**Tracked bomb-disposal robot with arm and gripper**

**Who and why**
- Police bomb-disposal teams need to inspect, lift and carry away suspect packages from a safe distance.
- Robots ride in crowded vans, hit door frames and go out in all weathers.

**Volume and price**
- 120 a year.
- A middle-priced product: cost matters, but less than getting the robot back.

**Size and mass**
- Stowed: within 950 x 620 x 520 mm.
- 37 kg with battery, for a two-person lift.
- At least 60 mm of ground clearance.

**Driving**
- 1.2 m/s on the flat, stowed.
- Climbs a 25 degree slope, stowed.
- Gets home if a track is thrown or cut.

**Handling**
- Grips and lifts 12 kg close in, straight ahead.
- Takes packages up to 200 mm wide.
- Reaches 550 mm beyond its own front edge with 5 kg.
- Reaches 1.4 m above the floor.
- A blow to the arm must not break its drives.
- A flat place for kit, 300 x 250 mm.

**Seeing**
- The operator sees ahead, behind and into the grip, and can study detail from a distance.

**Power and safety**
- 24 V, to suit the teams' chargers; 3 hours a charge.
- Comes to rest within 1 s of losing its commands. The arm must not drop.
- Works in rain, puddles and grit.

**Who makes it**
- A small machine-building shop.
- It has no bending press or welding bay.
- A mould must pay for itself at this volume.

The designer's answer:

**What the brief asks of the machine**

Three cases set the sizes: 12 kg held close in, 5 kg at full reach, and the folded length. The first loads the shoulder, elbow and grip, the second the balance, and the third decides the arm's layout.

**1. Reach that folds into 950 mm**

The forearm measures 416 mm from elbow to jaw tips.

- *Fixed upper arm.* To reach 550 mm past the front edge, the elbow must stand 134 mm past it. The elbow's nose adds 44. On tracks 836 mm long, that stows at 1,014 mm. It loses.
- *Two equal links.* These fold short, but each is about 607 mm. With the load 44 mm behind the tips, the elbow carries 12 x 9.81 x 0.563 = 66 N m, above the 58 N m of a compact worm drive.
- *Telescopic upper arm.* With 300 mm of stroke, the elbow runs from 592 to 892 mm from the shoulder. Folded, its nose stays inside the tracks.

The turret stands 210 mm behind the middle axle. At the middle, the same arm would stow at 1,018 mm. The price is poor balance astern, since the turret is only 70 mm ahead of the rear axle.

**2. Tracks that can be lost**

A belt with a drive sprocket and idler strands the robot when it comes off. Here each belt runs over three air tyres, and two roller chains a side link all three axles, so bare wheels still drive. The tyres also tension the belt, which saves a sliding take-up. They must measure 242 mm free: a 229 mm tyre would hang loose in a belt made for 236.

- One 250 W gearmotor a side gives 20 N m, or 20 / 0.12 = 167 N at the belt. A 25 degree slope asks 42 x 9.81 x sin 25 = 174 N of both sides together.
- If one chain took the whole 50 N m peak, it would pull 50 / 0.023 = 2,170 N of its 4,400.
- Each motor is 165 mm long and starts 69 mm inside the hull's outer face. Two cannot share an axis in a 300 mm hull, so they lie at opposite corners.
- The 20 mm axles run in bearings 63 mm apart, centre to centre. The outer one sits 24.5 mm from the track's middle, which keeps the bending lever short.

**3. A hull without bends or welds**

Four 7.94 mm aluminium plates are laser cut, pocketed to a 1.84 mm web and screwed together. A dowel and a diamond pin at each corner set the alignment; the diamond shape forgives small errors in hole spacing. A foam gasket, squeezed from 5 to 3.4 mm, seals the hatch. The T-slot rails of the load deck also stiffen that thin hatch.

**4. Turret and elbow that survive a blow**

Both use one worm drive: 4.6 N m x 30 x an efficiency of 0.43 = 59 N m, rated 58. The elbow needs 12 x 9.81 x 0.372 = 44 N m, plus the forearm's weight. The 14 N m left would carry 7 kg at 200 mm, more than the forearm weighs. The turret needs 12 x 9.81 x 0.6 x sin 15 = 18 N m on a 15 degree slope with the load at 600 mm, plus the arm's share.

A rigidly keyed wheel would send every impact into its teeth. Instead the bronze wheel sits on a 1:5 steel cone under a 6,500 N disc spring, set to slip at 100 N m. Friction in grease varies, so each clutch is set on test. A brake on each motor holds the load.

Shoulder, telescope and wrist have no such relief. Preloaded springs at the electric struts and the telescope's screw, and a slip clutch in the wrist, must be added and sized; the struts have only 4 mm to spare run in and 3 run out, so their pins must move and the shoulder be recalculated.

**5. A shoulder that stays up without power**

Two self-locking electric struts push at 1,500 N each. With the arm level their lever is 78 mm: 2 x 1,500 x 0.078 = 234 N m. A 12 kg load 850 mm from the turret's axis asks 12 x 9.81 x 0.886 = 104 N m; the arm's own weight adds an estimated 70. Two 300 N gas struts carry 600 x 0.067 = 40 N m of that. Upright, the struts still give 100 N m, against 41 for a 12 kg load on a level forearm.

**6. Sliding tubes from stock**

A 41.3 mm square aluminium tube slides in a 50.8 mm one on acetal pads. Screwed pads in the collar take up the inner tube's tolerance, and shimmed pads on the piston the outer tube's. At full stroke the two sets of pads are 130 mm apart. Even 12 kg at full reach gives 12 x 9.81 x 0.775 = 91 N m at the collar: 700 N on the rear pads and 91,000 / 4,730 = 19 MPa in the inner tube, which yields at 276. The elbow and forearm add their own weight to both. A Tr12 x 3 screw drives it with 700 N, of which this case takes an estimated 600.

**7. A grip as strong open as shut**

Parallelogram links keep the jaws parallel from almost shut to 221 mm. A screw pulls a crosshead whose slots swing the links. With slots square to the rod, jaw force would change by half over the opening. Slanted 20 degrees, they keep it near 470 N before friction, about 400 after. The pads are rubber, which may give a friction of only 0.3 in the wet. With a 33:1 gearbox on the grip motor each jaw would press with 170 N: 2 x 170 x 0.3 = 102 N, too little for the 118 N of 12 kg. At 84:1 it is 2 x 400 x 0.3 = 240 N, a margin of two. The price is time: the jaws take 24 s from open to shut.

The screw then pulls 2,600 N of the 4,000 that its thrust bearing carries, and asks 2.25 N m of the motor's 2.7. Each inner link's crank takes 1,380 N at its pin and bends to 1,380 x 29 / 256 = 156 MPa, where the aluminium yields at 276. The finger pins bend to about 250 MPa, too much for soft stainless steel, so they are 42CrMo4. Opening, the controller allows only 1,100 N, since two set screws then hold the thrust. That is 0.95 N m at the motor, but loosening a full grip takes 2.25 - 2 x 2.6 x 1.25 / 6.28 = 1.2 N m. After a grip, the limit therefore applies only once the motor's current has fallen below it; until then the set screws carry no thrust.

The wrist gives 4.5 x 42 / 22 = 8.6 N m before losses, rated 8. A 12 kg load may therefore lie 68 mm off the roll axis.

**8. Eyes, leads and stopping**

Five cameras look ahead, behind, from the elbow, into the grip, and from a folding mast. The mast carries the zoom camera 646 mm above the floor.

The arm's leads rise through the turret's bore with slack loops. Those for the elbow and beyond then pass through a hose and a cable chain. Slip rings serve elbow, wrist and camera pan. The turret turns 180 degrees right but only 45 left.

A watchdog opens the main contactor 0.5 s after the computer's last heartbeat, and the brakes fall in. At 0.7 g the robot stops from 1.33 m/s in another 0.2 s.

**Making it at 120 a year**

- *Plates and sheets:* laser cut, then drilled or milled where fits matter. All stay flat.
- *Axles, rims, shafts and pins:* turned. Axles are 7075, black anodised.
- *Elbow and forearm:* milled from 6061 blocks, with wide inside corners for long cutters.
- *Hoods, gear pans and camera cradle:* sintered nylon, which needs no mould.
- *Guide lugs:* 108 a robot, 12,960 a year, so they are drawn for injection moulding. They have 0.75 degrees of draft.
- *Track belts:* tread moulded over a bought endless cord carcass, which carries the pull. They number 240 a year. Neither this mould nor the lugs' is shown to pay yet: their prices must be set against bought belts and milled lugs.
- *Bought:* motors, struts, worm sets, bearings, chains, tyres, battery, cameras and radio.

**Assembly and service**

1. Join the hull plates; fit axles, motors and chains.
2. Add the floor, battery and wired tray.
3. Pull the belts over soft tyres, then inflate.
4. Build the turret on the rear deck and lower it in.
5. Fit hatch and mast, pin the upper arm between the cheeks, and hang the struts.
6. Add the elbow, the forearm and the wrist with its gripper. In the wrist, press the spindle through the front bearing with its inner ring backed; only then fit the rear bearing.
7. Test. Pads and clutches are set earlier, before the wiper and the gear pans cover them.

The hatch opens with two latches. Plugged leads let arm and mast come off without cutting.

**Check against the brief**

| Target | Verdict |
|---|---|
| Stowed size | Met: 836 x 546 x 456 mm, whips unscrewed |
| 37 kg | Missed: about 42 kg estimated; taking the belts off saves about 4; running gear, hull and turret must lose 5 and the weight of the added parts between them, shared out by a weight list; that leaves no margin on an estimate, so the first machine must be weighed |
| Clearance 60 mm | Met: 69 under the screw heads |
| 1.2 m/s | Met: 1.33 at 107 rpm |
| 25 degree slope | Drive force met; traction to be tested |
| Home without a track | To be tested |
| 12 kg close in | Arm drives suffice, and so does the grip at a friction of 0.3; balance, and grip on smooth or wet packages, to be tested |
| 550 mm ahead with 5 kg | Reach met: 644 at the jaw tips, 600 at the load's centre; balance to be tested |
| 1.4 m high | Met: 1.61 |
| 200 mm packages | Met: 221 |
| Blow to the arm | Missed: only turret and elbow have slip clutches; to be tested once the others are protected |
| Kit space | Met: 355 x 284, usable with the arm raised |
| Views | Met with the mast upright: five cameras; the radio's range must be tested at the teams' safe distance |
| 24 V, 3 hours | 24 V met, but the buyer must say whether the teams' chargers suit a lithium-ion battery; 360 Wh allows 120 W on average, to be tested |
| Stop in 1 s, arm held | About 0.7 s from the computer's last heartbeat, plus the time it takes to notice lost commands and close the brakes, for which 0.3 s is left; brakes hold turret, elbow and wrist, screws the shoulder, telescope and grip; all to be tested |
| Rain and grit | To be tested |
| Middle price | Not costed; parts, moulds and hours must be priced before release |

**Weak spots**

- The computer must enforce a load chart. 12 kg is allowed to 850 mm within 30 degrees of ahead, to 380 mm from there to the side, and never astern. A suspect package's weight is unknown, so the electric struts' upper pin must become a measuring pin that tells the computer; its strength, lead and amplifier are to be worked out. How closely it weighs is to be tested, since the gas struts carry a varying share.
- Slopes are limited to 30 degrees, so ordinary stairs are not covered.
- Each axle is pressed through two fitted bearings. At the tightest fit an estimated 860 N passes through the outer one's balls, so every wheel is checked for rough running. This one stays open: the order must change to the wrist's, with the outer bearing's inner ring backed and the inner bearing fitted last.

**Open points**

Still missing from the model that follows, and all holding up its release:

- blow relief beyond turret and elbow
- load measurement
- the new order for pressing in the axles
- the weight saving, and a load chart recalculated for it, since a lighter base tips sooner

design.py (build123d, millimetres) builds the pieces and their assembly, and ends with product, the parts list, where each made piece names the folder of its shop programs. Its other words: bodies: what moves as one, the first standing still; joins: how the copies of a body hold; joints: a tree, each at 0 in the pose drawn; stops: copies that meet at the end of a range; loops: pins that close a linkage; couples: gears, screws, belts and cables; rolls: how it runs on the floor; cables: drawn only; order: each copy with the way it comes from, and how far; show: about six seconds of the product at work; along: threaded on before the wire is fixed; slings: cloth or cord fast to two bodies; yearly: how many are made in a year; spec: the ratings, loads, sizes and flows of such a product; drives: what moves each axis; tools: tool points with their payload. Part 1 of 6:

FILE: design.py
"""Tracked EOD robot: six wheels in two rubber tracks, a telescopic arm with a gripper, and a folding camera mast.

The robot faces -x. Sizes come first, then the pieces, then the order in which they go together.
"""
import functools
import math
from collections import defaultdict
from contextlib import contextmanager

from build123d import *


# ---------------------------------------------------------------- sizes

# Stock sheet and plate
T_THIN, T_FLOOR, T_COVER, T_PLATE, T_STOUT, T_HEAVY, T_WALL, T_DECK, T_LINK = 1.52, 1.9, 2.28, 3.04, 4.76, 6.35, 7.94, 9.53, 12.7

# Hull
HULL_X, HULL_Y, HULL_BOTTOM, HULL_TOP = 325, 150, 73, 186
HULL_INSIDE = HULL_Y - T_WALL
HULL_POCKET = 6.1  # lightening pockets inside the walls
CORNER_SCREWS, CORNER_DOWELS = (88, 129, 171), (108, 150)  # heights
FLOOR_SCREWS_X, END_SCREWS_Y = (-300, -180, -60, 60, 180, 300), (-50, 50)
DECK_SCREWS_X = (125, 200, 280)
DECK_FRONT, DECK_TOP = 96, HULL_TOP + T_DECK
GASKET_T, GASKET_W, GASKET_GAP, HATCH_LAP, HATCH_T = 5, 5, 3.4, 4, T_FLOOR  # the foam is squeezed by 32 %
LIP_LEAD, HATCH_STOP_D, HATCH_STOP_H = 1.2, 16, 7
HATCH_BAR_H, HATCH_BAR_Y, HATCH_BAR_SCREWS_Y = 14, 123, (-114, -38, 38, 114)
SILL_SCREWS = [(DECK_FRONT + 9, y) for y in (-110, 10, 110)]
HATCH_Z = HULL_TOP + GASKET_GAP
HATCH_TOP = HATCH_Z + HATCH_T
LATCH_Y, LATCH_Z, LATCH_REACH, LATCH_WIRE, LATCH_HOLES = 128, 166, 31, 3.5, (-13, -43)
LATCH_PIVOT, KEEPER_HOLES = 7.5, (16.5, 25)
LAMP_Z, LAMP_HOLES = 157, (-22, 22)
CHARGE_AT, TETHER_AT, STOP_AT, VENT_AT, TOW_Z = (-70, 99), (70, 99), (-96, 156), (70, 150), 95  # rear plate
SWITCH_AT, GLAND_AT = (304, -78), (294, -122)  # a finger's room and a hose's clear of the turret
PANEL_HOLE, GLAND_HOLE, GLAND_BORE = 16.272, 20.241, 14  # drills of 41/64 and 51/64 inch
GLAND_LEADS = [(3, 0, 3), (0, -3, 3), (-3, 0, 3.5), (0, 3, 2.5)]  # x, y and diameter
FRONT_CAMERA_X, CAMERA_D, CAMERA_L = -294, 19, 26

# Load deck on T-slot rails
RAIL, RAIL_Y, RAIL_FRONT, RAIL_REAR, RAIL_LIFT, RAIL_CORE = 25.4, 133, -296, 95, 13, 11
RAIL_Z = HATCH_TOP + RAIL_LIFT + RAIL / 2
CROSS_RAILS_X = (-254, RAIL_REAR - RAIL / 2)
RAIL_FEET_X, LOAD_SCREWS_X = (-289.5, -170, -50, 74), (-212, 25)  # the rails stiffen the hatch from the latches to the lip
LOAD_FRONT, LOAD_Y, GUSSET, GUSSET_HOLE = -260, 142, 36, 28

# Running gear
CHAIN_PITCH, SPROCKET_TEETH, CHAIN_SPAN = 8, 18, 35  # ISO 606 05B
AXLE_PITCH, AXLE_Z, TRACK_Y = CHAIN_SPAN * CHAIN_PITCH, 138, 235
WHEEL_OUT = TRACK_Y - HULL_Y
AXLE_D, AXLE_IN, AXLE_OUT, AXLE_SET = 20, -60, 100.5, -53.5
DRIVE_HEX, DRIVE_HEX_L = 12, 20  # across the flats of the track motor's shaft, and the depth of its socket in the axle
DRIVE_SOCKET = DRIVE_HEX + 0.1  # across the socket's flats, within ISO 691; the set screw takes up the play
AXLE_KEYS, KEY_L, KEY_W, KEY_SEAT = (-32, 86), 25, 6, 2.5  # DIN 6885-3 6 x 4
AXLE_BEARINGS, HOUSING_D, HOUSING_CIRCLE = (-6, 57), 38, 48
SPROCKET_PLANES = (-19, -35)
MOTOR_POST, MOTOR_POSTS = 55, [(x, z) for x in (-22, 22) for z in (-36, 36)]
DRIVE_CIRCLE = 48
TYRE_D, TYRE_W, BEAD_D, BEAD_W, RIM_D = 236, 64, 100, 56, 116
SPOKE_BOTTOM, HUB_D, HUB_IN, HUB_OUT = 14, 30, -13, 17
RIM_LIP, RIM_CIRCLE, VALVE_Z, VALVE_HOLE, BEAD_GRIP = 3.5, 86, 4, 8.3, 2.4
BELT_T, BELT_W, CLEATS, CLEAT_H, CLEAT_PHASE = 5, 76, 27, 15, 5
TYRE_FREE, BELT_GRIP, CARCASS_T = 242, 0.5, 2  # the tyre without its belt, how far its flattened crown is drawn into the belt, and the belt's cords
TYRE_RIBS, VALVE_R = 36, 33
LUG_Y, LUG_W, LUG_H, LUG_FOOT, LUG_BOSS = 28, 24, 52, 4, 8.3

# Battery and electronics tray
BATTERY_X, BATTERY_SIZE, BATTERY_POST_Y, BATTERY_POST, BATTERY_PAD_Y = -161, (150, 168, 68), 87.7, 70, 70
BATTERY_POLES, CHARGE_PORT = (-6, 6), -40
TRAY_X0, TRAY_X1, TRAY_Y, TRAY_LIFT = -76, 190, 88, 5
TRAY_FEET = [(x, y) for x in (-70, 184) for y in (-4, 82)] + [(44, -4), (44, -82)]
TRAY_UNITS = {  # middle, size, grams and what it is
    "Track driver": ((-8, 46), (108, 72, 28), 290, "dual brushless motor driver 24 V, 2 x 32 A, with brake outputs and CAN"),
    "Computer": ((92, 56), (84, 56, 20), 110, "embedded computer 5 V 10 W with inertial sensor, CAN and Ethernet"),
    "Radio": ((159, 46), (40, 66, 16), 80, "two-way video and data radio 12 V 6 W, two antenna ports"),
    "Video encoder": ((92, 4), (80, 38, 18), 70, "five-channel video encoder with Ethernet switch, 12 V 4 W"),
    "Contactor": ((53, -50), (30, 44, 36), 110, "dc contactor 24 V coil 2 W, 100 A"),
    "Main fuse": ((-22, -2), (56, 18, 18), 30, "MIDI fuse 80 A 58 V in a covered holder"),
    "Brake chopper": ((157, -2), (44, 22, 20), 40, "shunt regulator for motor drivers, clamps at 31 V, 15 A, 200 J, with its resistor"),
    "Brake relay": ((22, -3), (26, 20, 22), 20, "relay 24 V coil 0.5 W, two normally open contacts 8 A, with screw terminals"),
}
BOARD_T, BOARD_STAND = 1.6, 6  # the boards stand so far from the far face of their sheet
DRIVER_SIZE, DRIVER_HOLES = (72, 38), [(-32, 0), (32, 0)]
DRIVERS_AT = [(x, -52) for x in (90, 130, 170)]
DRIVER_PLUGS = {"supply": (-22.5, -14.5), "motor A": (-3.5, -14.5), "motor B": (10.5, -14.5), "brake": (22, -14.5),
                "onward": (-25.5, 15), "video": (-10.5, 15), "video onward": (-0.3, 15), "camera": (8.9, 15), "sensors": (23.3, 15)}
POWER_PLUGS = {"battery": (-38, -27), "switched": (-23.5, -27), "turret": (-4.5, -27), "shoulder": (13.5, -27), "arm": (31.5, -27), "coil": (47, -18), "stop": (47, -5),
               "main switch": (-34, 28), "12 V": (-18, 28), "lamps": (-2, 28), "5 V": (12.5, 28), "control": (31.5, 28)}
POWER_SIZE, POWER_AT, POWER_HOLES = (104, 68), (-20, -50), [(x, y) for x in (-48, 48) for y in (-30, 30)]

# Worm drive with slip clutch, the same in turret and elbow
WORM_MODULE, WHEEL_TEETH, WORM_PITCH_D, WHEEL_W, WHEEL_D = 2, 30, 19.6, 16, 64.6
LEAD_ANGLE = math.degrees(math.asin(WORM_MODULE / WORM_PITCH_D))
WORM_LEAD = math.pi * WORM_MODULE / math.cos(math.radians(LEAD_ANGLE))
WORM_CENTRES, WORM_HALF, WORM_SEAT, WORM_TAIL, WORM_MOTOR_L = 40, 14, 24, -35, 97
WORM_KEY = (2, 9, 23)  # DIN 6885 2 x 2 x 14: its width, and its ends from the motor's face
BRACKET_HALF, BRACKET_SIDE, BRACKET_FRONT, BRACKET_BASE = 17, 16.5, 34, 29
BRACKET_SCREWS = [(x, WORM_CENTRES + y) for x in (-18, 18) for y in (-8, 8)]
BRACKET_DOWELS = [(x, WORM_CENTRES) for x in (-28, 28)]
WORM_PLATE_SCREWS = [(y, z) for y in (-13, 13) for z in (-13.5, 22)]
ENCODER_POSTS, ENCODER_LIFT, ENCODER_HOLES = [(x, WORM_CENTRES + 13) for x in (-14, 14)], 20, [(-17.5, 0), (17.5, 0)]
CONE_D, CONE_TAPER, CLUTCH_D, CLUTCH_FLAT, SPRING_H = 37, 1 / 5, 46, 8.5, 2.5
CONE_COLLAR = 27.5  # abuts the inner ring of a 6805; the keyway runs out through it
CLUTCH_END = WHEEL_W / 2 + T_PLATE
HUB_SEAT, HUB_STEP, HUB_KEY_W, HUB_KEY_H, HUB_KEY_L, HUB_KEY_SEAT, HUB_KEY_END = 24, -4, 8, 5, 36, 3.1, 28.2  # DIN 6885-3 8 x 5
SHAFT_END, SHAFT_BORE, SHAFT_STEP, END_BEARING = -49, 14, -22, -29  # the bore lets the leads' plugs through, one after the other
GEAR_PAN_D, GEAR_PAN_WALL, GEAR_PAN_FLOOR, GEAR_PAN_SEAL = 66, 1.4, 2, -23.5
GEAR_PAN_EAR, GEAR_PAN_EAR_T, GREASE_BOSS = (-22, -32), 2.5, 7  # the boss lies so deep under the elbow's face
GEARMOTOR_CIRCLE = 26

# Turret
TURRET_X, SLEW_H, SLEW_INNER, SLEW_OUTER = 210, 15, 65, 105  # bolted crossed roller bearing 55 x 120 x 15
SLEW_D, SLEW_PILOT, SLEW_RELIEF = 120, 1, 1.5  # the ring sits so deep in the deck, which is relieved under its inner half
SKIRT_D, PLATTER_D, PLATTER_Z, PLATTER_CIRCLE = 184, 170, 18, 160
PLATTER_TOP = PLATTER_Z + T_WALL
TURRET_BORE, TURRET_LEADS = 30, [(3.2, 0, 6), (-4, -2.3, 3.2), (0, -4.6, 3.2), (0, 4.6, 3.2), (-4, 2.3, 3.2)]  # x, y and diameter
SHOULDER, STRUT_FOOT = (36, 109.5), (-15, 47.5)  # behind the turret's axis, above the deck
CHEEK_Y, CHEEK_SCREWS, PIVOT_D, PIVOT_CIRCLE = 28, (-22, 22, 56), 16, 24
CHEEK_DOWELS, CHEEK_HEEL, PIVOT_L, MAGNET_AT = (0, 39), 70, 22, 14.5
HOSE_D, GUIDE_D, CLIP_T, CLIP_REACH, CLIP_Z, CLIP_POST, GUIDE_AT = 16, 20, 1.6, 7, 100, 30, (-32, 152)  # the hose's clip on a cheek and its guide on the chain shelf
PIN_D, ACTUATOR_Y, ACTUATOR_EYE, GAS_Y, GAS_EYE = 12, 62, 20, 17, 8

# Upper arm: distances from the shoulder along the arm
ARM_ANGLE, STROKE, EXTENSION = 45, 300, 290
OUTER_TUBE, OUTER_WALL, INNER_TUBE, INNER_WALL, TUBE_R = 50.8, 3.175, 41.275, 2.5, 4
ROOT_HALF, ROOT_L, ROOT_SPIGOT, ROOT_SCREW = 26.9, 14, 38, 26
OUTER_END, COLLAR_FROM, COLLAR_TO, COLLAR, COLLAR_PAD, COLLAR_SCREW = 479, 471, 499, 61, 489, 475
TUBE_PLAY = 0.15  # a side, wherever a raw tube fits a machined piece
YOKE_PLAY, MOTOR_HOOD_GAP = 0.4, 0.5  # under the outer tube in the yoke, and over it at the motor's hood: room for a tube 0.3 over size
WIPER_T, WIPER_GAP, WIPER_LIP, WIPER_SCREWS = 2, 1.7, 0.3, [(x, y) for x in (-26, 26) for y in (-26, 26)]
TELE_MOTOR_L, TELE_MOTOR_REACH, DRAIN_AT = 84, 21, 41
MOTOR_HOOD_D, MOTOR_HOOD_L, MOTOR_HOOD_WALL, MOTOR_HOOD_LUG = 33, 92, 1.5, 22.5
TELE_TEETH, TELE_FACE, TELE_LEAD = 44, 6, 3  # spur gears of module 1 and a Tr12 x 3 screw
GEAR_HUB, GEAR_COVER_L, TELE_ENCODER_L = 16, 30, 9
GEAR_COVER_SCREWS = [(x, y) for x in (-22, 22) for y in (-22, 22)]
PISTON_AT, PISTON_HEAD, PISTON_L, PISTON_SCREW, NUT_CIRCLE, PAD_D, PAD_SLOT = 48 + EXTENSION, 22, 46, 34, 28, 14, 3
PAD_APART, NUT_L = 19, 19
LEAD_END = PISTON_AT + STROKE - EXTENSION + NUT_L + 2
INNER_END, PLUG_L, PLUG_SCREWS = 835, 38, (805, 820)
PLUG_BOLTS = [(x, y) for x in (-7.5, 7.5) for y in (-7.5, 7.5)]
LIFT_AT, GAS_AT, YOKE_FROM, YOKE_TO, YOKE_TOP, PIN_WALL = 262, 266, 246, 282, 20.5, 10
LIFT_Y, GAS_DROP = OUTER_TUBE / 2 + PIN_WALL, COLLAR / 2 + PIN_WALL
YOKE_PEGS = [(15, 255), (15, 273), (-15, 264)]
CARRIER_SIDE, CARRIER_W, CARRIER_H, CARRIER_BEND, CARRIER_LOOP = 14, 30, 20, 28, 314
CARRIER_SAG, CARRIER_FIXED, CARRIER_FOOT, CARRIER_LINKS = (520, 94), 342, 5, 25
CARRIER_NUT, CARRIER_POST = [(x, CARRIER_FIXED + 18) for x in (9, 19)]  # the chain's foot is screwed to a nut in the shelf, and through a post to the tube
SHELF_POST, SHELF_SCREW = (0, 140), (-5, YOKE_TO - 6)  # the screws of both posts end beside the tracks of the piston's pads

# Elbow, about its own axis
ELBOW = (882, 21)
ELBOW_DOWN, ELBOW_UP = 170, 110  # from straight; to stow, the forearm folds back beside the upper arm
ELBOW_OUTLINE = [(44, 63), (-150, 63), (-158, 12), (INNER_END - ELBOW[0], 12), (INNER_END - ELBOW[0], -51), (-32, -58), (34, -40)]
RIM_TOP, RIM_BOTTOM, RIM_FRONT, RIM_CORNERS = [(-20, 60), (-82, 60)], (-92, 15), (36.5, 17), [(39.5, 58.5), (-42, 4)]  # small black screws all round the cover
BOSS_H, BOSS_HALF = 3.4, 10  # a wall swells so much round such a screw, over twice this length
ELBOW_HALF, ELBOW_COVER_T = 40, 3
MILL_R = 8.2  # inside corners of the deep walls
FACE_PLUGS, GREASE_AT = [(6, -33, -11), (6, -33, 11), (5, -42, -3), (5, -48, -25)], (5, -50, 0)  # on which sloping face, y and z
ELBOW_SCREWS, ELBOW_DOWELS = [(-149, 19), (-145, 53), (-34, -46), (27, -34)], [(-146, 30), (-42, -38)]
ELBOW_VENT, ELBOW_BOARD, ELBOW_LEAD = (-129, 43), (-83, 37.5), (-21, -21)
PLUG_HOLE = 13  # lets a lead's plug through; the grommet is slit
CARRIER_END_SCREWS = [(y, 9) for y in (36, 48)]
EYE_CIRCLE, EYE_D, EYE_H, EYE_CAMERA, EYE_SCREWS = 62, 54, 45, 30, [(-1, 22), (19, 10)]
FLANGE_CIRCLE, EYE_ROOM, ELBOW_RING_L, ELBOW_RING_FLAT = 35, 18.5, 24, 2.5

# Forearm and wrist: distances from the elbow along the forearm
ELBOW_ANGLE, FOREARM_SIDE, FOREARM_H, FOREARM_W, FOREARM_WALL = 111, 78, 76, 60, 3
FOREARM_END, NOSE_END, NOSE_SPIGOT, NOSE_SCREW, SPINDLE_DROP = 148, 169, 136, 142, 12
FOREARM_BOSSES, FOREARM_UPPER, FOREARM_LOWER = [(-27, 19), (-27, -19)], (64, 12), (48, 98)  # the cover's screws
NOSE_COVER_SCREWS = (-12, 36)
FOREARM_BOARD, SLIP_RING_AT, ROLL_MOTOR_L = (37, -SPINDLE_DROP), -2, 92  # the board's two rows of plugs stand either side of the grip motor
SLIP_RING_FLOAT, SLIP_RING_SLOT = 1, 3.2  # the room that its stator has to follow the spindle, and the width of the slot in its lug
ROLL_TEETH, PINION_TEETH, ROLL_GEAR_AT, ROLL_FACE, PINION_PIN = 42, 22, 127, 8, -3.3  # module 1
PINION_BEARING = 6801  # in the nose, where it takes the teeth's force off the roll motor's shaft
ROLL_CENTRES = (ROLL_TEETH + PINION_TEETH) / 2
ROLL_POSTS, ROLL_POST, SMALL_CIRCLE = [(-19, ROLL_CENTRES), (19, ROLL_CENTRES)], 16, 22
SPINDLE_REAR, GRIP_MOTOR_AT, GRIP_BEARING, GRIP_PIN, CARRIER_SET, SPINDLE_SET = 119, 93, 108, 100, 83, 123
SPINDLE_PLUG, ROD_D, ROD_BORE, ROD_PLUG = 177, 12, 9, -19
HOOD_SCREWS, HOOD_LEAD, HOOD_TILT, HOOD_CAMERA, HOOD_BACK, HOOD_CAP = [(100, -11), (100, 11)], (110, 10), 22, (143, 63), -37, 17

# Gripper: along the roll axis, and out from it
PALM_FROM, PALM_TO, PALM_HALF, PALM_SCREWS = 184, 198, 10, [(191, -15), (191, 15)]
INNER_PIVOT, OUTER_STEP, LINK_L, LINK_W, CRANK = (238, 53), (-6, 20), 110, 15, (-13, -35)
SLOT_ANGLE, FINGER_RANGE, JAW_FACE, PAD_T = 20, (-22.8, 38), -8, 2
CROSSHEAD_AT, CROSSHEAD_PINS, ROD_FLAT, ROD_FLAT_L = INNER_PIVOT[0] + CRANK[0], (-5, 5), 6.5, 21
JAW_HALF, JAW_HEEL, JAW_ROOT, JAW_TIP, JAW_SLOT = PALM_HALF + T_STOUT, -14, 12, 68, T_LINK + 0.3
GRIP_PITCH = 1.25  # M8
PIN_PLAY = 0.5  # under a finger pin's clip: two palm plates may each be rolled 0.18 over size
BOX_SIZE, BOX_AT = (140, 305), (372, 8)

# Camera mast
MAST_X, MAST_Y, MAST_PIVOT, MAST_TOP, MAST_TUBE, MAST_WALL, MAST_R, MAST_TAIL = 316, -165, 239, 508, 22.225, 1.6, 2, 22
MAST_LOCK, MAST_FREED = 44, 34.5  # from the pivot to the locking pin, and how far that is drawn to leave the tube
MAST_FOLD, MAST_GAP, MAST_STRUT, MAST_STRUT_FOOT, MAST_STRUT_Y = 70, 11.3, 66, (122, 235), -142
STRUT_END, MAST_LEAD = 18, (-3, -60)  # the head's lead enters the tube so far under its top
FOOT_FROM, FOOT_BOLTS, FOOT_SCREWS = 108, (140, 222, 300), (120, 210, 315)
REAR_CAMERA_Z, POST_BOLT = (78, 102), -10
ANTENNAS, BRACKET_HOLES, POST_LEAD = [(66, -68), (84, 46)], [(0, -18), (0, 18)], (-6.6, 6.6)
PAN_TOP, PAN_BEARINGS, PAN_CIRCLE, PAN_RING_AT, PAN_RING_L = 46, (9, 33), 31, 13.4, 18.4
CRADLE_X, CRADLE_Y, CRADLE_GAP, CRADLE_TOP, TILT_Z = 23, 62, 32, 159, 138
CRADLE_Z = PAN_TOP + T_PLATE
CRADLE_FEET, CRADLE_COVER_SCREWS = [(x, y) for x in (-19.5, 19.5) for y in (-52, 52)], [(-19.5, 104), (19.5, 104)]
SERVO_HOLES, SERVO_T, SERVO_PIN, CRADLE_LEAD = [(9, -9), (-9, 24)], 22, 7.3, (-7, -15)
PAN_LEAD, PAN_LEAD_D = (-6, -14), 7
PAN_PIN = CRADLE_Z - SERVO_PIN
ZOOM_FRONT, ZOOM_SEAM, ZOOM_BACK, ZOOM_W, ZOOM_H, ZOOM_SCREWS = -52, -44, 73, 54, 56, [(-30, 0), (10, 0)]

# ISO metric threads: pitch (coarse up to M8), clearance hole and key size
PITCH = {3: 0.5, 4: 0.7, 5: 0.8, 6: 1, 8: 1.25, 12: 1.5, 14: 1.5, 16: 1.5, 20: 1.5}
CLEAR = {3: 3.4, 4: 4.5, 5: 5.5, 6: 6.6, 8: 9}
KEY = {3: 2.5, 4: 3, 5: 4, 6: 5, 8: 6}
CLINCH = {3: (4.2, 6.3, 1.5), 4: (5.4, 7.9, 2)}  # self-clinching nuts: hole, body and its height

ALU, ALU_SHEET, ALU_HARD = "aluminium 6061-T6", "aluminium 5052-H32", "aluminium 7075-T6"
STEEL, HARD_PLATE, STAINLESS, BRONZE, ACETAL = "alloy steel 42CrMo4", "wear steel 450 HB", "stainless steel 303", "phosphor bronze", "acetal (POM)"
BLACK, BLACK_PAINT, BRIGHT, BLACK_PLASTIC = "black anodised", "black paint", "aluminium", "black plastic"
GRIP, PIN_GRIP = 0.01, 0.03  # seats of bearings, and holes for pressed dowels, are so much under size
DIAMOND_PLAY, DIAMOND_LAND = 0.05, 1  # a diamond pin's head is so much under its hole, and bears on two lands so wide
LARGE_PINS, SMALL_PINS = (4, 14, 8.5), (3, 10, 4.5)  # a dowel and a diamond pin: diameter, length, and the length of the diamond head

# ---------------------------------------------------------------- features

PIECES, MAKE, FEATURES, noted, with_holes = {}, {}, {}, [], [True]
WAYS = {"+X": (1, 0, 0), "-X": (-1, 0, 0), "+Y": (0, 1, 0), "-Y": (0, -1, 0), "+Z": (0, 0, 1), "-Z": (0, 0, -1)}
BELOW, ABOVE = (Align.CENTER, Align.CENTER, Align.MAX), (Align.CENTER, Align.CENTER, Align.MIN)


def piece(name, **entry):
    """Enters a piece in the parts list. Its holes, threads and turned profile are kept in FEATURES for the machines,
    which also ask for it before drilling, with holes=False."""
    def enter(build):
        @functools.cache
        def make(holes=True):
            noted.clear()
            with_holes[0] = holes
            shape = build()
            FEATURES[name] = list(noted)
            if threads := [f["thread"] for f in noted if "thread" in f]:
                entry["threads"] = threads
            return shape
        PIECES[name], MAKE[name], make.piece = entry, make, name
        return make
    return enter


def made(name, material, finish, **more):
    return piece(name, folder=name.lower().replace(" ", "_"), material=material, finish=finish, **more)


def bought(name, label, material, finish, grams, **more):
    return piece(name, bought=label, material=material, finish=finish, grams=grams, **more)


def spots(side, level, points=((0, 0),)):
    """Places on the face that looks toward side, z outward; points are the other two coordinates in x, y, z order."""
    k = "XYZ".index(side[1])
    return [Plane((*p[:k], level, *p[k:]), z_dir=WAYS[side]).location for p in points]


def ring(d, count, start=0, centre=(0, 0)):
    """Points on a bolt circle."""
    return [(centre[0] + d / 2 * math.cos(a), centre[1] + d / 2 * math.sin(a)) for a in (math.radians(start + 360 * k / count) for k in range(count))]


def round_about(places, angles=(0, 90, 180, 270)):
    return [Rot(0, 0, a) * at for a in angles for at in places]


def shifted(points, by):
    return [(x + by[0], y + by[1]) for x, y in points]


def section(points):
    """Half a section through the z axis, from (radius, z) points."""
    points = [p for k, p in enumerate(points) if math.dist(p, points[k - 1]) > 1e-6]
    return Face(Wire.make_polygon([(r, 0, z) for r, z in points]))


def thread(at, d, pitch, length, male=False):
    ends = [[round(v, 3) for v in (at * Pos(0, 0, z)).position] for z in (0, -length)]
    return {"male": male, "d": d, "pitch": pitch, "from": ends[0], "to": ends[1]}


def cut_holes(places, profile, **record):
    tool = Solid.revolve(section([(0, 0), *profile, (0, profile[-1][1])]), 360, Axis.Z)
    if with_holes[0]:
        add([tool.moved(at) for at in places], mode=Mode.SUBTRACT)
    for at in places:
        noted.append({"at": tuple(at.position), "out": tuple(at.z_axis.direction), **record})
        if record["kind"] == "tap":
            noted[-1]["thread"] = thread(at, record["d"], record["pitch"], record["depth"])


def drilled(places, d, depth, blind=False, sink=0, counter=None):
    """Plain holes, with a 90 degree countersink of diameter sink or a counterbore (diameter, depth)."""
    mouth = [(sink / 2, 0), (d / 2, (d - sink) / 2)] if sink else [(counter[0] / 2, 0), (counter[0] / 2, -counter[1]), (d / 2, -counter[1])] if counter else [(d / 2, 0)]
    cut_holes(places, [*mouth, (d / 2, -depth), (0, -depth - 0.3 * d * blind)], kind="drill", d=d, depth=depth, blind=blind, sink=sink, counter=counter)


def cleared(places, size, depth, sunk=False, counter=0):
    """Clearance holes for screws of that size: plain, countersunk for ISO 10642, or counterbored so deep for ISO 4762."""
    drilled(places, CLEAR[size], depth, sink=2.24 * size * sunk, counter=(1.5 * size + 1.5, counter) if counter else None)


def tapped(places, size, depth, blind=True, pitch=None):
    """Tapped holes; a blind one is drilled three pitches deeper."""
    pitch = pitch or PITCH[size]
    core, deep = round(size - pitch + 0.01, 1), depth + 3 * abs(pitch) * blind
    cut_holes(places, [(size / 2, 0), (size / 2, -depth), *([(core / 2, -depth), (core / 2, -deep), (0, -deep - 0.3 * core)] if blind else [])], kind="tap", d=size, pitch=pitch, core=core, depth=depth, deep=deep, blind=blind)


def reamed(places, d, depth, blind=0):
    """H7 holes with a lead-in; a blind one is drilled so much deeper: 1 on the machines, 0.5 in a jig."""
    core = round(d - 0.2, 1) if d < 13 else d - 0.5
    cut_holes(places, [(d / 2 + 0.3, 0), (d / 2, -0.3), (d / 2, -depth), *([(core / 2, -depth), (core / 2, -depth - blind), (0, -depth - blind - 0.3 * core)] if blind else [])], kind="ream", d=d, core=core, depth=depth, deep=depth + blind, blind=bool(blind), sink=d + 0.6)


def insert_holes(places, depth=6):
    """For M3 heat-set inserts."""
    drilled(places, 4, depth)


def seat(places, d, depth, through=False):
    """H7 seats with a flat floor and a lead-in."""
    cut_holes(places, [(d / 2 + 0.4, 0), (d / 2, -0.4), (d / 2, -depth)], kind="seat", d=d, depth=depth, blind=not through, sink=d + 0.8)


def recess(places, d, depth):
    """Round pockets that fit nothing."""
    with Locations(*places):
        Cylinder(d / 2, depth, align=BELOW, mode=Mode.SUBTRACT)


def contour(start, steps, sign, edge):
    """The (radius, z) line of stepped diameters, with a chamfer on every proud corner but those of a groove."""
    sizes, line = [sign * d if d or sign > 0 else 0 for d, _ in steps], []
    groove = [0 < k < len(steps) - 1 and max(sizes[:k]) > v < max(sizes[k + 1:]) and steps[k][0] > 0 for k, v in enumerate(sizes)]
    for k, (d, end) in enumerate(steps):
        for z, way, n in ((start, 1, k - 1), (end, -1, k + 1)):
            drop = (sizes[k] - sizes[n]) / 2 * (not groove[n]) if 0 <= n < len(steps) else d
            c = min(edge, drop / 2, (end - start) / 3) * (d > 0)
            line += [(d / 2 - sign * c, z), (d / 2, z + way * c)][::way] if c > 0.15 else [(d / 2, z)]
        start = end
    return line


def turned(start, outside, inside=None, edge=0.4, dish=(), taper=0):
    """A turned body from z = start: outside and inside are (diameter, z at its end) steps; dish carries the inside on as (radius, z) points.
    With a taper, the first step outside is a cone that has its diameter at z = 0."""
    outer, inner = contour(start, outside, 1, edge), contour(start, inside or [(0, outside[-1][1])], -1, edge) + list(dish)
    outer = [(r + taper * z / 2 * (k < 4), z) for k, (r, z) in enumerate(outer)]
    noted.append({"kind": "turn", "start": start, "outside": outside, "inside": inside, "outer": outer, "inner": inner})
    revolve(section(outer + inner[::-1]), Axis.Z)


def threaded(d, pitch, start, end):
    """An outside thread along z, from its free end."""
    noted.append({"kind": "thread", "d": d, "pitch": pitch, "start": start, "end": end, "thread": thread(Plane((0, 0, start), z_dir=(0, 0, start - end)).location, d, pitch, abs(end - start), True)})


def outline(points, radius=0, plane=Plane.XY):
    """A polygon with rounded corners, as a sketch."""
    with BuildSketch(plane) as sketch:
        with BuildLine():
            FilletPolyline(*points, radius=radius, close=True) if radius else Polyline(*points, close=True)
        make_face()
    return sketch.sketch


def slab(x0, x1, y0, y1, z0, z1, radius=0, mode=Mode.ADD):
    """A block between those faces, with its upright edges rounded."""
    extrude(outline([(x0, y0), (x1, y0), (x1, y1), (x0, y1)], radius, Plane.XY.offset(z0)), z1 - z0, dir=(0, 0, 1), mode=mode)


def prism(points, z0, z1, radius=0, mode=Mode.ADD):
    extrude(outline(points, radius, Plane.XY.offset(z0)), z1 - z0, dir=(0, 0, 1), mode=mode)


def boss(at, into):
    """Three corners of a room's wall, which swells that way round a screw; they run anticlockwise round the room."""
    (x, y), (u, v) = at, into
    return [(x - BOSS_HALF * v, y + BOSS_HALF * u), (x + BOSS_H * u, y + BOSS_H * v), (x + BOSS_HALF * v, y - BOSS_HALF * u)]


def rod(d, z0, z1, at=(0, 0), mode=Mode.ADD):
    with Locations((*at, z0)):
        Cylinder(d / 2, z1 - z0, align=ABOVE, mode=mode)


def teeth(module, count, backlash, helix=0):
    """What the hob takes from the blank of an involute gear, 20 degrees, with a tooth on +x."""
    pitch = module * count / 2 / math.cos(math.radians(helix))
    base, root, tip = pitch * math.cos(math.radians(20)), pitch - 1.25 * module, pitch + 1.1 * module
    roll = lambda r: math.tan(a := math.acos(min(base / r, 1))) - a
    half = lambda r: (math.pi / 2 - backlash * count / 4 / pitch) / count + roll(pitch) - roll(r)
    at = lambda r, a: Vector(r * math.cos(a), r * math.sin(a))
    foot, step, edges = root + 0.3 * module, 2 * math.pi / count, []
    for a in (k * step for k in range(count)):
        flank = [(r, half(r)) for r in (foot, pitch, tip)]
        edges += [Edge.make_three_point_arc(*(at(r, a - h) for r, h in flank)), Edge.make_line(at(tip, a - half(tip)), at(tip, a + half(tip))), Edge.make_three_point_arc(*(at(r, a + h) for r, h in flank[::-1])),
                  Edge.make_three_point_arc(at(foot, a + half(foot)), at(root, a + step / 2), at(foot, a + step - half(foot)))]
    return Face(Wire.make_circle(tip + module), [Wire(edges)])


def hobbed(module, count, z0, z1, backlash=0.1, helix=0):
    """Cuts the teeth into a blank of the tip diameter."""
    twist = math.degrees((z1 - z0) * math.sin(math.radians(helix)) / (module * count / 2))
    shape = Pos(0, 0, z0) * Rot(0, 0, -twist / 2) * teeth(module, count, backlash, helix)
    add(Solid.extrude_linear_with_rotation(shape, (0, 0, z0), (0, 0, z1 - z0), twist) if helix else Solid.extrude(shape, (0, 0, z1 - z0)), mode=Mode.SUBTRACT)
    noted.append({"kind": "hob", "module": module, "teeth": count, "from": z0, "to": z1, "backlash": backlash, "helix": helix})


# ---------------------------------------------------------------- standard parts

def standard(name, label, build, **entry):
    """Enters a standard part the first time that it is used, and gives its name."""
    if name not in PIECES:
        piece(name, bought=label, **entry)(build)
    return name


def make_screw(kind, d, length):
    with BuildPart() as screw:
        head = {"Cap": [(d / 2, 0), (0.75 * d + 0.5, 0), (0.75 * d + 0.5, 0.9 * d), (0.65 * d + 0.5, d), (0, d)],
                "Button": [(d / 2, 0), (0.94 * d - 0.35 * (d > 5), 0), (0.94 * d - 0.35 * (d > 5), 0.08 * d), (0.76 * d, 0.3 * d), (0.38 * d, 0.55 * d), (0, 0.55 * d)],
                "Sunk": [(d / 2, -0.62 * d), (1.12 * d, 0), (0, 0)], "Set": [(d / 2, 0), (0, 0)]}[kind]
        revolve(section([(0, -length), (0.38 * d, -length), (d / 2, 0.12 * d - length), *head]), Axis.Z)
        with BuildSketch(Plane.XY.offset(head[-1][1])):
            RegularPolygon({"Cap": KEY[d], "Set": d / 2}.get(kind, KEY.get(d - 1, 2)) / 2, 6, major_radius=False)
        extrude(amount=-0.4 * d, mode=Mode.SUBTRACT)
    return screw.part


def screw(kind, d, length):
    norm = {"Cap": "ISO4762", "Button": "ISO7380", "Sunk": "ISO10642", "Set": "ISO4026"}[kind]
    return standard(f"{kind} screw M{d}x{length}", f"{norm} M{d}x{length}", lambda: make_screw(kind, d, length), finish="stainless steel")


def make_tapping_screw():
    with BuildPart() as screw:
        revolve(section([(0, -9.5), (0.3, -9.5), (1.45, -7.18), (1.45, 0), (2.75, 0), (2.75, 1.39), (1.8, 2.4), (0, 2.4)]), Axis.Z)
        with Locations((0, 0, 2.4)):
            Box(2.8, 0.7, 2.6, mode=Mode.SUBTRACT)
            Box(0.7, 2.8, 2.6, mode=Mode.SUBTRACT)
    return screw.part


def make_nut(d, flats, height, collar=0):
    with BuildPart() as nut:
        with BuildSketch():
            RegularPolygon(flats / 2, 6, major_radius=False)
        extrude(amount=height)
        if collar:
            rod(0.9 * flats, height, height + collar)
        rod(d, 0, height + collar, mode=Mode.SUBTRACT)
    return nut.part


def lock_nut(d):
    return standard(f"Lock nut M{d}", f"ISO10511 M{d}", lambda: make_nut(d, *{4: (7, 3.2, 1.8), 6: (10, 5.2, 1.8), 8: (13, 6.8, 2.4)}[d]), finish="stainless steel")


def thin_nut():
    return standard("Thin nut M8", "ISO4035 M8", lambda: make_nut(8, 13, 4))


def make_ring(bore, outside, height, foot=0):
    with BuildPart() as part:
        revolve(section([(bore / 2, foot), (outside / 2, foot), (outside / 2, foot + height), (bore / 2, foot + height)]), Axis.Z)
    return part.part


standard("Tapping screw 2.9x9.5", "TAPPING 2.9x9.5", make_tapping_screw, finish="stainless steel")
standard("Black screw M3x8", "ISO7380 M3x8", lambda: make_screw("Button", 3, 8), finish="blackened steel")
standard("Insert M3", "INSERT M3x4", lambda: make_ring(3, 4, 4, -4))
standard("Board standoff", f"STANDOFF M3x{BOARD_STAND}", lambda: make_ring(3, CLINCH[3][0], BOARD_STAND))
standard("Stop washer", "large or penny washer ISO7093 M5, 15 x 1, zinc steel", lambda: make_ring(5.3, 15, 1), material="mild steel", finish="zinc steel", grams=1.2)


def make_clinch_nut(d):
    hole, body, height = CLINCH[d]
    with BuildPart() as nut:
        turned(-0.9, [(hole, 0), (body, height)], [(d, height)], edge=0)
    return nut.part


def clinch_nut(d):
    return standard(f"Clinch nut M{d}", f"CLINCH M{d}", lambda: make_clinch_nut(d))


def spacer(bore, outside, length, finish=BRIGHT):
    grams = round(math.pi / 4 * (outside ** 2 - bore ** 2) * length * 0.0027, 1)
    return standard(f"Spacer {bore}x{outside}x{length}", f"aluminium spacer sleeve {bore} x {outside} x {length}", lambda: make_ring(bore, outside, length), material="aluminium", finish=finish, grams=grams)


def grommet(bore, hole, length):
    """A sleeve that is 3 % larger than its hole."""
    return standard(f"Grommet {bore}x{hole}x{length}", f"rubber cable grommet, bore {bore}, for a hole of {hole}, {length} long", lambda: make_ring(bore, 1.03 * hole, length, -length), material="rubber EPDM", finish="black rubber", grams=round((hole ** 2 - bore ** 2) * length / 1000, 2))


def make_cable_seal(bore, length, leads):
    """A rubber plug with a hole for each lead. Drawn free, 8 % larger than its bore, which squeezes its wall by about 12 %."""
    with BuildPart() as seal:
        rod(1.08 * bore, -length, 0)
        for x, y, d in leads:
            rod(d, -length, 0, (x, y), Mode.SUBTRACT)
    return seal.part


def make_dowel(d, length):
    with BuildPart() as pin:
        turned(0, [(d, length)], edge=0.1 * d)
    return pin.part


def dowel(d, length):
    return standard(f"Dowel {d}x{length}", f"ISO2338 {d}x{length}", lambda: make_dowel(d, length))


def make_diamond_pin(d, length, head):
    """A round shank from z = 0, and a head that is relieved toward +x and -x."""
    land = (DIAMOND_LAND / 2, math.sqrt((d - DIAMOND_PLAY) ** 2 - DIAMOND_LAND ** 2) / 2)
    with BuildPart() as pin:
        turned(0, [(d, length - head), (d - DIAMOND_PLAY, length)], edge=0.1 * d)
        for way in (-1, 1):
            prism([(way * x, y) for x, y in ((d, d), land, (0.35 * d, 0), (land[0], -land[1]), (d, -d))], length - head, length, mode=Mode.SUBTRACT)
    return pin.part


def diamond_pin(d, length, head):
    """Lets the distance of its hole from the dowel's be out by 0.1 at a size of 4, and by 0.07 at 3."""
    label = f"diamond locating pin, press-fit shank {d} m6 x {length - head}, relieved head {d - DIAMOND_PLAY} x {head}, hardened stainless steel"
    return standard(f"Diamond pin {d}x{length}", label, lambda: make_diamond_pin(d, length, head), material="stainless steel 420", finish="stainless steel", grams=round(d ** 2 * length * 0.005, 1))


def hard_dowel(d, length):
    return standard(f"Hard dowel {d}x{length}", f"hardened dowel pin {d} m6 x {length}, steel, ISO 8734", lambda: make_dowel(d, length), material="hardened steel", finish="ground steel", grams=round(d ** 2 * length * 0.0062, 1))


def grooved_pin(d, length):
    """Its three ridges are drawn as 0.08 more diameter"""
    return standard(f"Grooved pin {d}x{length}", f"grooved pin ISO 8740 {d} x {length}, steel", lambda: make_dowel(d + 0.08, length), material="steel", finish="steel", grams=round(d ** 2 * length * 0.0062, 1))


def make_clip(groove, outside, thick, gap):
    """A retaining ring, open toward +x."""
    with BuildPart() as clip:
        with BuildSketch():
            Circle(outside / 2)
            Circle(groove / 2, mode=Mode.SUBTRACT)
            Rectangle(outside, gap, align=(Align.MIN, Align.CENTER), mode=Mode.SUBTRACT)
        extrude(amount=thick)
    return clip.part


def e_clip(groove):
    outside, thick = {5: (11, 0.7), 9: (18.5, 1.1)}[groove]
    return standard(f"E-clip {groove}", f"DIN6799 {groove}", lambda: make_clip(groove, outside, thick, 0.84 * groove))


def circlip(d):
    groove, thick, outside, grams = {20: (19, 1.2, 23.6, 1.3), 12: (11.5, 1, 14.8, 0.5)}[d]
    return standard(f"Circlip {d}", f"shaft circlip DIN 471 {d} x {thick}", lambda: make_clip(groove, outside, thick, 2), material="spring steel", finish="blackened steel", grams=grams, flexible=True)


BEARINGS = {708: (8, 22, 7), 308: (8, 22, 11), 7001: (12, 28, 8), 6705: (25, 32, 4), 6801: (12, 21, 5), 6803: (17, 26, 5), 6804: (20, 32, 7), 6805: (25, 37, 7)}
SPECIAL_BEARINGS = {  # what it is, and the grams of outer and inner ring
    708: ("sealed angular-contact ball bearing 708 A, 8 x 22 x 7, 4 kN static thrust", 8, 4),
    308: ("double-row angular-contact ball bearing 30/8-2RS, 8 x 22 x 11, 4 kN static thrust", 14, 6),
    7001: ("sealed angular-contact ball bearing 7001 A-2RS, 12 x 28 x 8, 9 kN static thrust", 14, 7),
    6705: ("thin-section ball bearing 6705-2RS, 25 x 32 x 4", 4, 3),
}


def raceway(inner, width, play):
    """The section of the room that the balls take in the inner ring, drawn square"""
    r, low, high = inner - 0.8 - play, 0.3 * width - play, 0.7 * width + play
    return [(inner, high), (r, high), (r, low), (inner, low)]


def make_outer_ring(bore, outside, width, thrust):
    """With the balls and the two shields, which lie 0.3 below its faces."""
    inner, lip = (bore + 0.32 * (outside - bore)) / 2 + 0.05, (outside - 0.32 * (outside - bore)) / 2
    balls = raceway(inner, width, 0) if thrust else []
    with BuildPart() as part:
        revolve(section([(inner, 0.3), (lip, 0.3), (lip, 0), (outside / 2, 0), (outside / 2, width), (lip, width), (lip, width - 0.3), (inner, width - 0.3), *balls]), Axis.Z)
    return part.part


def make_inner_ring(bore, outside, width, thrust):
    land = (bore + 0.32 * (outside - bore)) / 2
    with BuildPart() as part:
        revolve(section([(land, 0), (bore / 2, 0), (bore / 2, width), (land, width), *(raceway(land, width, 0.02) if thrust else [])]), Axis.Z)
    return part.part


def bearing_rings(number):
    label, *grams = SPECIAL_BEARINGS.get(number, [f"BEARING {number}"])
    sizes = (*BEARINGS[number], "thrust" in label)
    outer, inner = [{"material": "bearing steel", "finish": "ground steel", "grams": g} for g in grams] or ({}, {})
    return (standard(f"Bearing {number} outer ring", label, lambda: make_outer_ring(*sizes), **outer),
            standard(f"Bearing {number} inner ring", label, lambda: make_inner_ring(*sizes), **inner))


def make_lip_seal(bore, outside, width):
    """Drawn free: the lip reaches 0.25 into the shaft, and the jacket 0.15 into the seat."""
    lip, jacket = bore / 2 - 0.25, outside / 2 + 0.15
    with BuildPart() as seal:
        revolve(section([(lip, 0.8), (lip + 1.45, 0.8), (lip + 1.45, width - 1.2), (jacket - 1.35, width - 1.2), (jacket - 1.35, 0), (jacket, 0), (jacket, width), (lip + 1.05, width), (lip, 1.6)]), Axis.Z)
    return seal.part


def lip_seal(bore, outside, width):
    return standard(f"Lip seal {bore}x{outside}x{width}", f"radial shaft seal {bore} x {outside} x {width}, NBR", lambda: make_lip_seal(bore, outside, width), material="rubber NBR", finish="black rubber", grams=round(outside * width / 35))


def make_gearmotor_case(d, length, shaft, circle, motor_d):
    """Gearbox, motor and encoder behind the face at z = 0; the boss is 8 less than the bolt circle."""
    with BuildPart() as case:
        turned(-length, [(motor_d - 3, -0.88 * length), (motor_d, -0.42 * length), (d, 0), (circle - 8, 1.5)], [(0, -8), (shaft + 0.1, 1.5)])
        tapped(spots("+Z", 0, ring(circle, 4, 45)), 3, 6)
    return case.part


def make_output_shaft(d, reach, pin=None, key=None):
    """With a hole along x for a cross pin, (diameter, z), or a key toward +x, (width, from, to), or else with a flat toward +x."""
    with BuildPart() as shaft:
        turned(-7.9, [(d - 0.02, reach)])
        if pin:
            drilled(spots("+X", d / 2, [(0, pin[1])]), pin[0], d)
        elif key:
            slab(0, d / 2 + 0.4 * key[0], -key[0] / 2, key[0] / 2, *key[1:])
        else:
            slab(d / 2 - 0.5, d, -d, d, 2.5, reach, mode=Mode.SUBTRACT)
    return shaft.part


def gearmotor(name, label, grams, d, length, shaft, reach, circle, pin=None, key=None, motor_d=31):
    return (standard(f"{name} case", label, lambda: make_gearmotor_case(d, length, shaft, circle, motor_d), material="steel", finish="dark grey paint", grams=grams),
            standard(f"{name} shaft", label, lambda: make_output_shaft(shaft, reach, pin, key), material="steel", finish="steel", grams=round(shaft ** 2 * (reach + 8) * 0.006)))

# ---------------------------------------------------------------- hull

AXLES_X = (-AXLE_PITCH, 0, AXLE_PITCH)
CORNER_X = HULL_X - T_WALL / 2
EDGE_Y = HULL_Y - T_WALL / 2
FLOOR_SCREWS = [(x, y) for x in FLOOR_SCREWS_X for y in (-EDGE_Y, EDGE_Y)] + [(x, y) for x in (-CORNER_X, CORNER_X) for y in END_SCREWS_Y]
DECK_SCREWS = [(x, y) for x in DECK_SCREWS_X for y in (-EDGE_Y, EDGE_Y)] + [(CORNER_X, y) for y in END_SCREWS_Y]
SIDE_SCREWS = [(x, z) for x in (-CORNER_X, CORNER_X) for z in CORNER_SCREWS]
BATTERY_POSTS = [(BATTERY_X, y) for y in (-BATTERY_POST_Y, BATTERY_POST_Y)]
BATTERY_STOPS = [(BATTERY_X + way * (BATTERY_SIZE[0] / 2 + 4.5), 0) for way in (-1, 1)]
KEEPER_SCREWS = [(x - HULL_X, y) for x in KEEPER_HOLES for y in (-LATCH_Y, LATCH_Y)]
RAIL_FEET = [(x, y) for x in RAIL_FEET_X for y in (-RAIL_Y, RAIL_Y)]
LOAD_SCREWS = [(x, y) for x in LOAD_SCREWS_X for y in (-RAIL_Y, RAIL_Y)] + [(CROSS_RAILS_X[0], 0)]
HATCH_BAR_X = T_WALL - HULL_X + 0.2
HATCH_BAR_SCREWS = [(HATCH_BAR_X + T_HEAVY / 2, y) for y in HATCH_BAR_SCREWS_Y]
SIDE_STOPS = [p for p in RAIL_FEET if p[0] in RAIL_FEET_X[1::2]]

HOOD_FEET = [(FRONT_CAMERA_X + 8, y) for y in (-12, 12)]


def side_plate(rear):
    """What the two sides share: x along the hull, y up, z from the inner face out. The top edge is tapped only at the end
    where the deck lies, toward rear * x; the rest of it is the seat of the hatch's gasket."""
    slab(-HULL_X, HULL_X, HULL_BOTTOM, HULL_TOP, 0, T_WALL)
    for x0, x1 in ((-247, -143), (-137, -33), (33, 137), (143, 247)):
        slab(x0, x1, HULL_BOTTOM + 13, HULL_TOP - 13, 0, HULL_POCKET, 9, Mode.SUBTRACT)
    seat(spots("+Z", T_WALL, [(x, AXLE_Z) for x in AXLES_X]), HOUSING_D, T_WALL, through=True)
    tapped(spots("+Z", T_WALL, [p for x in AXLES_X for p in ring(HOUSING_CIRCLE, 4, 45, (x, AXLE_Z))]), 4, T_WALL, blind=False)
    cleared(spots("+Z", T_WALL, shifted(MOTOR_POSTS, (-AXLE_PITCH, AXLE_Z))), 5, T_WALL, sunk=True)
    cleared(spots("+Z", T_WALL, SIDE_SCREWS), 4, T_WALL)
    reamed(spots("-Z", 0, [(x, z) for x in (-CORNER_X, CORNER_X) for z in CORNER_DOWELS]), 3, 4.5, blind=1)
    tapped(spots("-Y", HULL_BOTTOM, [(x, T_WALL / 2) for x in FLOOR_SCREWS_X]), 4, 8)
    tapped(spots("+Y", HULL_TOP, [(rear * x, T_WALL / 2) for x in DECK_SCREWS_X]), 4, 8)


@made("Hull side", ALU, BLACK)
def make_hull_side():
    """The left one."""
    with BuildPart() as side:
        side_plate(1)
    return side.part


@made("Right hull side", ALU, BLACK)
def make_right_hull_side():
    with BuildPart() as side:
        side_plate(-1)
    return side.part


END_DOWELS = [at for side in ("-X", "+X") for at in spots(side, HULL_INSIDE * WAYS[side][0], [(z, T_WALL / 2) for z in CORNER_DOWELS])]


def end_plate():
    """What front and rear plate share: x across the hull, y up, z from the inner face out."""
    slab(-HULL_INSIDE, HULL_INSIDE, HULL_BOTTOM, HULL_TOP, 0, T_WALL)
    for x0, x1 in ((-118, -12), (12, 118)):
        slab(x0, x1, HULL_BOTTOM + 13, HULL_TOP - 13, 0, HULL_POCKET, 9, Mode.SUBTRACT)
    for side in ("-X", "+X"):
        tapped(spots(side, HULL_INSIDE * WAYS[side][0], [(z, T_WALL / 2) for z in CORNER_SCREWS]), 4, 9.5)
    reamed(END_DOWELS, 3 - PIN_GRIP, 6, blind=0.5)
    tapped(spots("-Y", HULL_BOTTOM, [(y, T_WALL / 2) for y in END_SCREWS_Y]), 4, 8)
    cleared(spots("-Z", HULL_POCKET, [(x, LAMP_Z) for x in LAMP_HOLES]), 3, T_WALL - HULL_POCKET)
    drilled(spots("-Z", 0, [(0, LAMP_Z)]), 6, T_WALL)


@made("Front plate", ALU, BLACK)
def make_front_plate():
    with BuildPart() as plate:
        end_plate()
        cleared(spots("-Z", 0, [(y, LATCH_Z + z) for y in (-LATCH_Y, LATCH_Y) for z in LATCH_HOLES]), 4, T_WALL)
    return plate.part


@made("Rear plate", ALU, BLACK)
def make_rear_plate():
    with BuildPart() as plate:
        end_plate()
        tapped(spots("+Y", HULL_TOP, [(y, T_WALL / 2) for y in END_SCREWS_Y]), 4, 8)
        drilled(spots("-Z", HULL_POCKET, [VENT_AT, TETHER_AT]), 12.2, T_WALL - HULL_POCKET)
        drilled(spots("-Z", HULL_POCKET, [CHARGE_AT, STOP_AT]), PANEL_HOLE, T_WALL - HULL_POCKET)
        tapped(spots("-Z", 0, [(0, TOW_Z)]), 8, T_WALL, blind=False)
    return plate.part


@made("Floor", ALU_SHEET, BLACK)
def make_floor():
    with BuildPart() as floor:
        slab(-HULL_X, HULL_X, -HULL_Y, HULL_Y, 0, T_FLOOR, 1)
        cleared(spots("+Z", T_FLOOR, FLOOR_SCREWS + BATTERY_POSTS + BATTERY_STOPS), 4, T_FLOOR)
        cleared(spots("+Z", T_FLOOR, TRAY_FEET), 3, T_FLOOR)
    return floor.part


LIP_Z = HATCH_TOP - HULL_TOP + 0.1


def deck_floor(x, y):
    """How far under the deck's top the slewing ring's recess lies, so far from the turret's axis."""
    return SLEW_RELIEF if math.hypot(x, y) < 44 else SLEW_PILOT


@made("Rear deck", ALU, BLACK)
def make_rear_deck():
    """Carries turret and mast; the hatch slides under the lip along its front edge."""
    ear, axis = MAST_Y - MAST_GAP - T_PLATE, (TURRET_X, 0)
    with BuildPart() as deck:
        prism([(DECK_FRONT, ear), (HULL_X, ear), (HULL_X, HULL_Y), (DECK_FRONT, HULL_Y)], 0, T_DECK, 4)
        slab(DECK_FRONT, DECK_FRONT + HATCH_LAP + 0.5, ear, HULL_Y, 0, LIP_Z, mode=Mode.SUBTRACT)
        lead_in = [(DECK_FRONT, LIP_Z), (DECK_FRONT + LIP_LEAD, LIP_Z), (DECK_FRONT, LIP_Z + LIP_LEAD)]  # for the hatch
        extrude(outline(lead_in, plane=Plane.XZ), -ear, both=True, mode=Mode.SUBTRACT)
        for way in (-1, 1):
            prism([(x, way * y) for x, y in ((110, 20 + 42 * (way > 0)), (144, 20 + 42 * (way > 0)), (168, 66), (252, 66), (276, 20), (315, 20), (315, 139), (110, 139))], 0, T_DECK - 3, 9, Mode.SUBTRACT)
        recess(spots("+Z", T_DECK, [axis]), SLEW_D + 0.04, SLEW_PILOT)
        recess(spots("+Z", T_DECK, [axis]), 88, SLEW_RELIEF)
        seat(spots("+Z", T_DECK - SLEW_RELIEF, [axis]), 52, 7)
        recess(spots("+Z", T_DECK, [axis]), 44, T_DECK)
        tapped(spots("+Z", T_DECK - SLEW_PILOT, ring(SLEW_OUTER, 8, 0, axis)), 5, T_DECK - SLEW_PILOT, blind=False)
        reamed(spots("+Z", T_DECK - SLEW_PILOT, shifted(BRACKET_DOWELS, axis)), 4, T_DECK - SLEW_PILOT)
        for x, y in BRACKET_SCREWS:
            level = T_DECK - deck_floor(x, y)
            cleared(spots("+Z", level, [(TURRET_X + x, y)]), 5, level, sunk=True)
        cleared(spots("+Z", T_DECK, DECK_SCREWS), 4, T_DECK)
        tapped(spots("+Z", T_DECK, [(x, MAST_Y) for x in FOOT_BOLTS]), 5, T_DECK, blind=False)
        drilled(spots("+Z", T_DECK, [SWITCH_AT]), PANEL_HOLE, 3)
        drilled(spots("+Z", T_DECK, [GLAND_AT]), GLAND_HOLE, 3)
        tapped(spots("-Z", 0, SILL_SCREWS), 3, 6)
        tapped(spots("-Z", 0, shifted([GEAR_PAN_EAR], axis)), 3, 4.5)
    return deck.part


@made("Hatch sill", ALU_SHEET, BRIGHT)
def make_hatch_sill():
    """Under the deck's front edge, where it carries the gasket from side to side"""
    with BuildPart() as sill:
        slab(DECK_FRONT - 2 * HATCH_LAP, DECK_FRONT + 14, 0.2 - HULL_INSIDE, HULL_INSIDE - 0.2, 0, T_PLATE, 1)
        cleared(spots("+Z", T_PLATE, SILL_SCREWS), 3, T_PLATE)
    return sill.part


@made("Hatch", ALU_SHEET, BLACK)
def make_hatch():
    with BuildPart() as hatch:
        slab(-HULL_X, DECK_FRONT + HATCH_LAP, -HULL_Y, HULL_Y, 0, HATCH_T, 3)
        cleared(spots("+Z", HATCH_T, RAIL_FEET), 4, HATCH_T)
        cleared(spots("+Z", HATCH_T, HOOD_FEET + HATCH_BAR_SCREWS), 3, HATCH_T)
        drilled(spots("+Z", HATCH_T, [(FRONT_CAMERA_X + 12, 0)]), 6, HATCH_T)
        drilled(spots("+Z", HATCH_T, KEEPER_SCREWS), CLINCH[4][0], HATCH_T)
    return hatch.part


@made("Hatch bar", ALU, BRIGHT)
def make_hatch_bar():
    """Stands on edge under the hatch's front, from latch to latch. It keeps the gasket squeezed there, and behind the front plate
    it keeps the hatch from sliding from under its lip; x is across the hull and y up"""
    with BuildPart() as bar:
        slab(-HATCH_BAR_Y, HATCH_BAR_Y, -HATCH_BAR_H, 0, 0, T_HEAVY, 2)
        tapped(spots("+Y", 0, [(y, T_HEAVY / 2) for y in HATCH_BAR_SCREWS_Y]), 3, 7.5)
    return bar.part
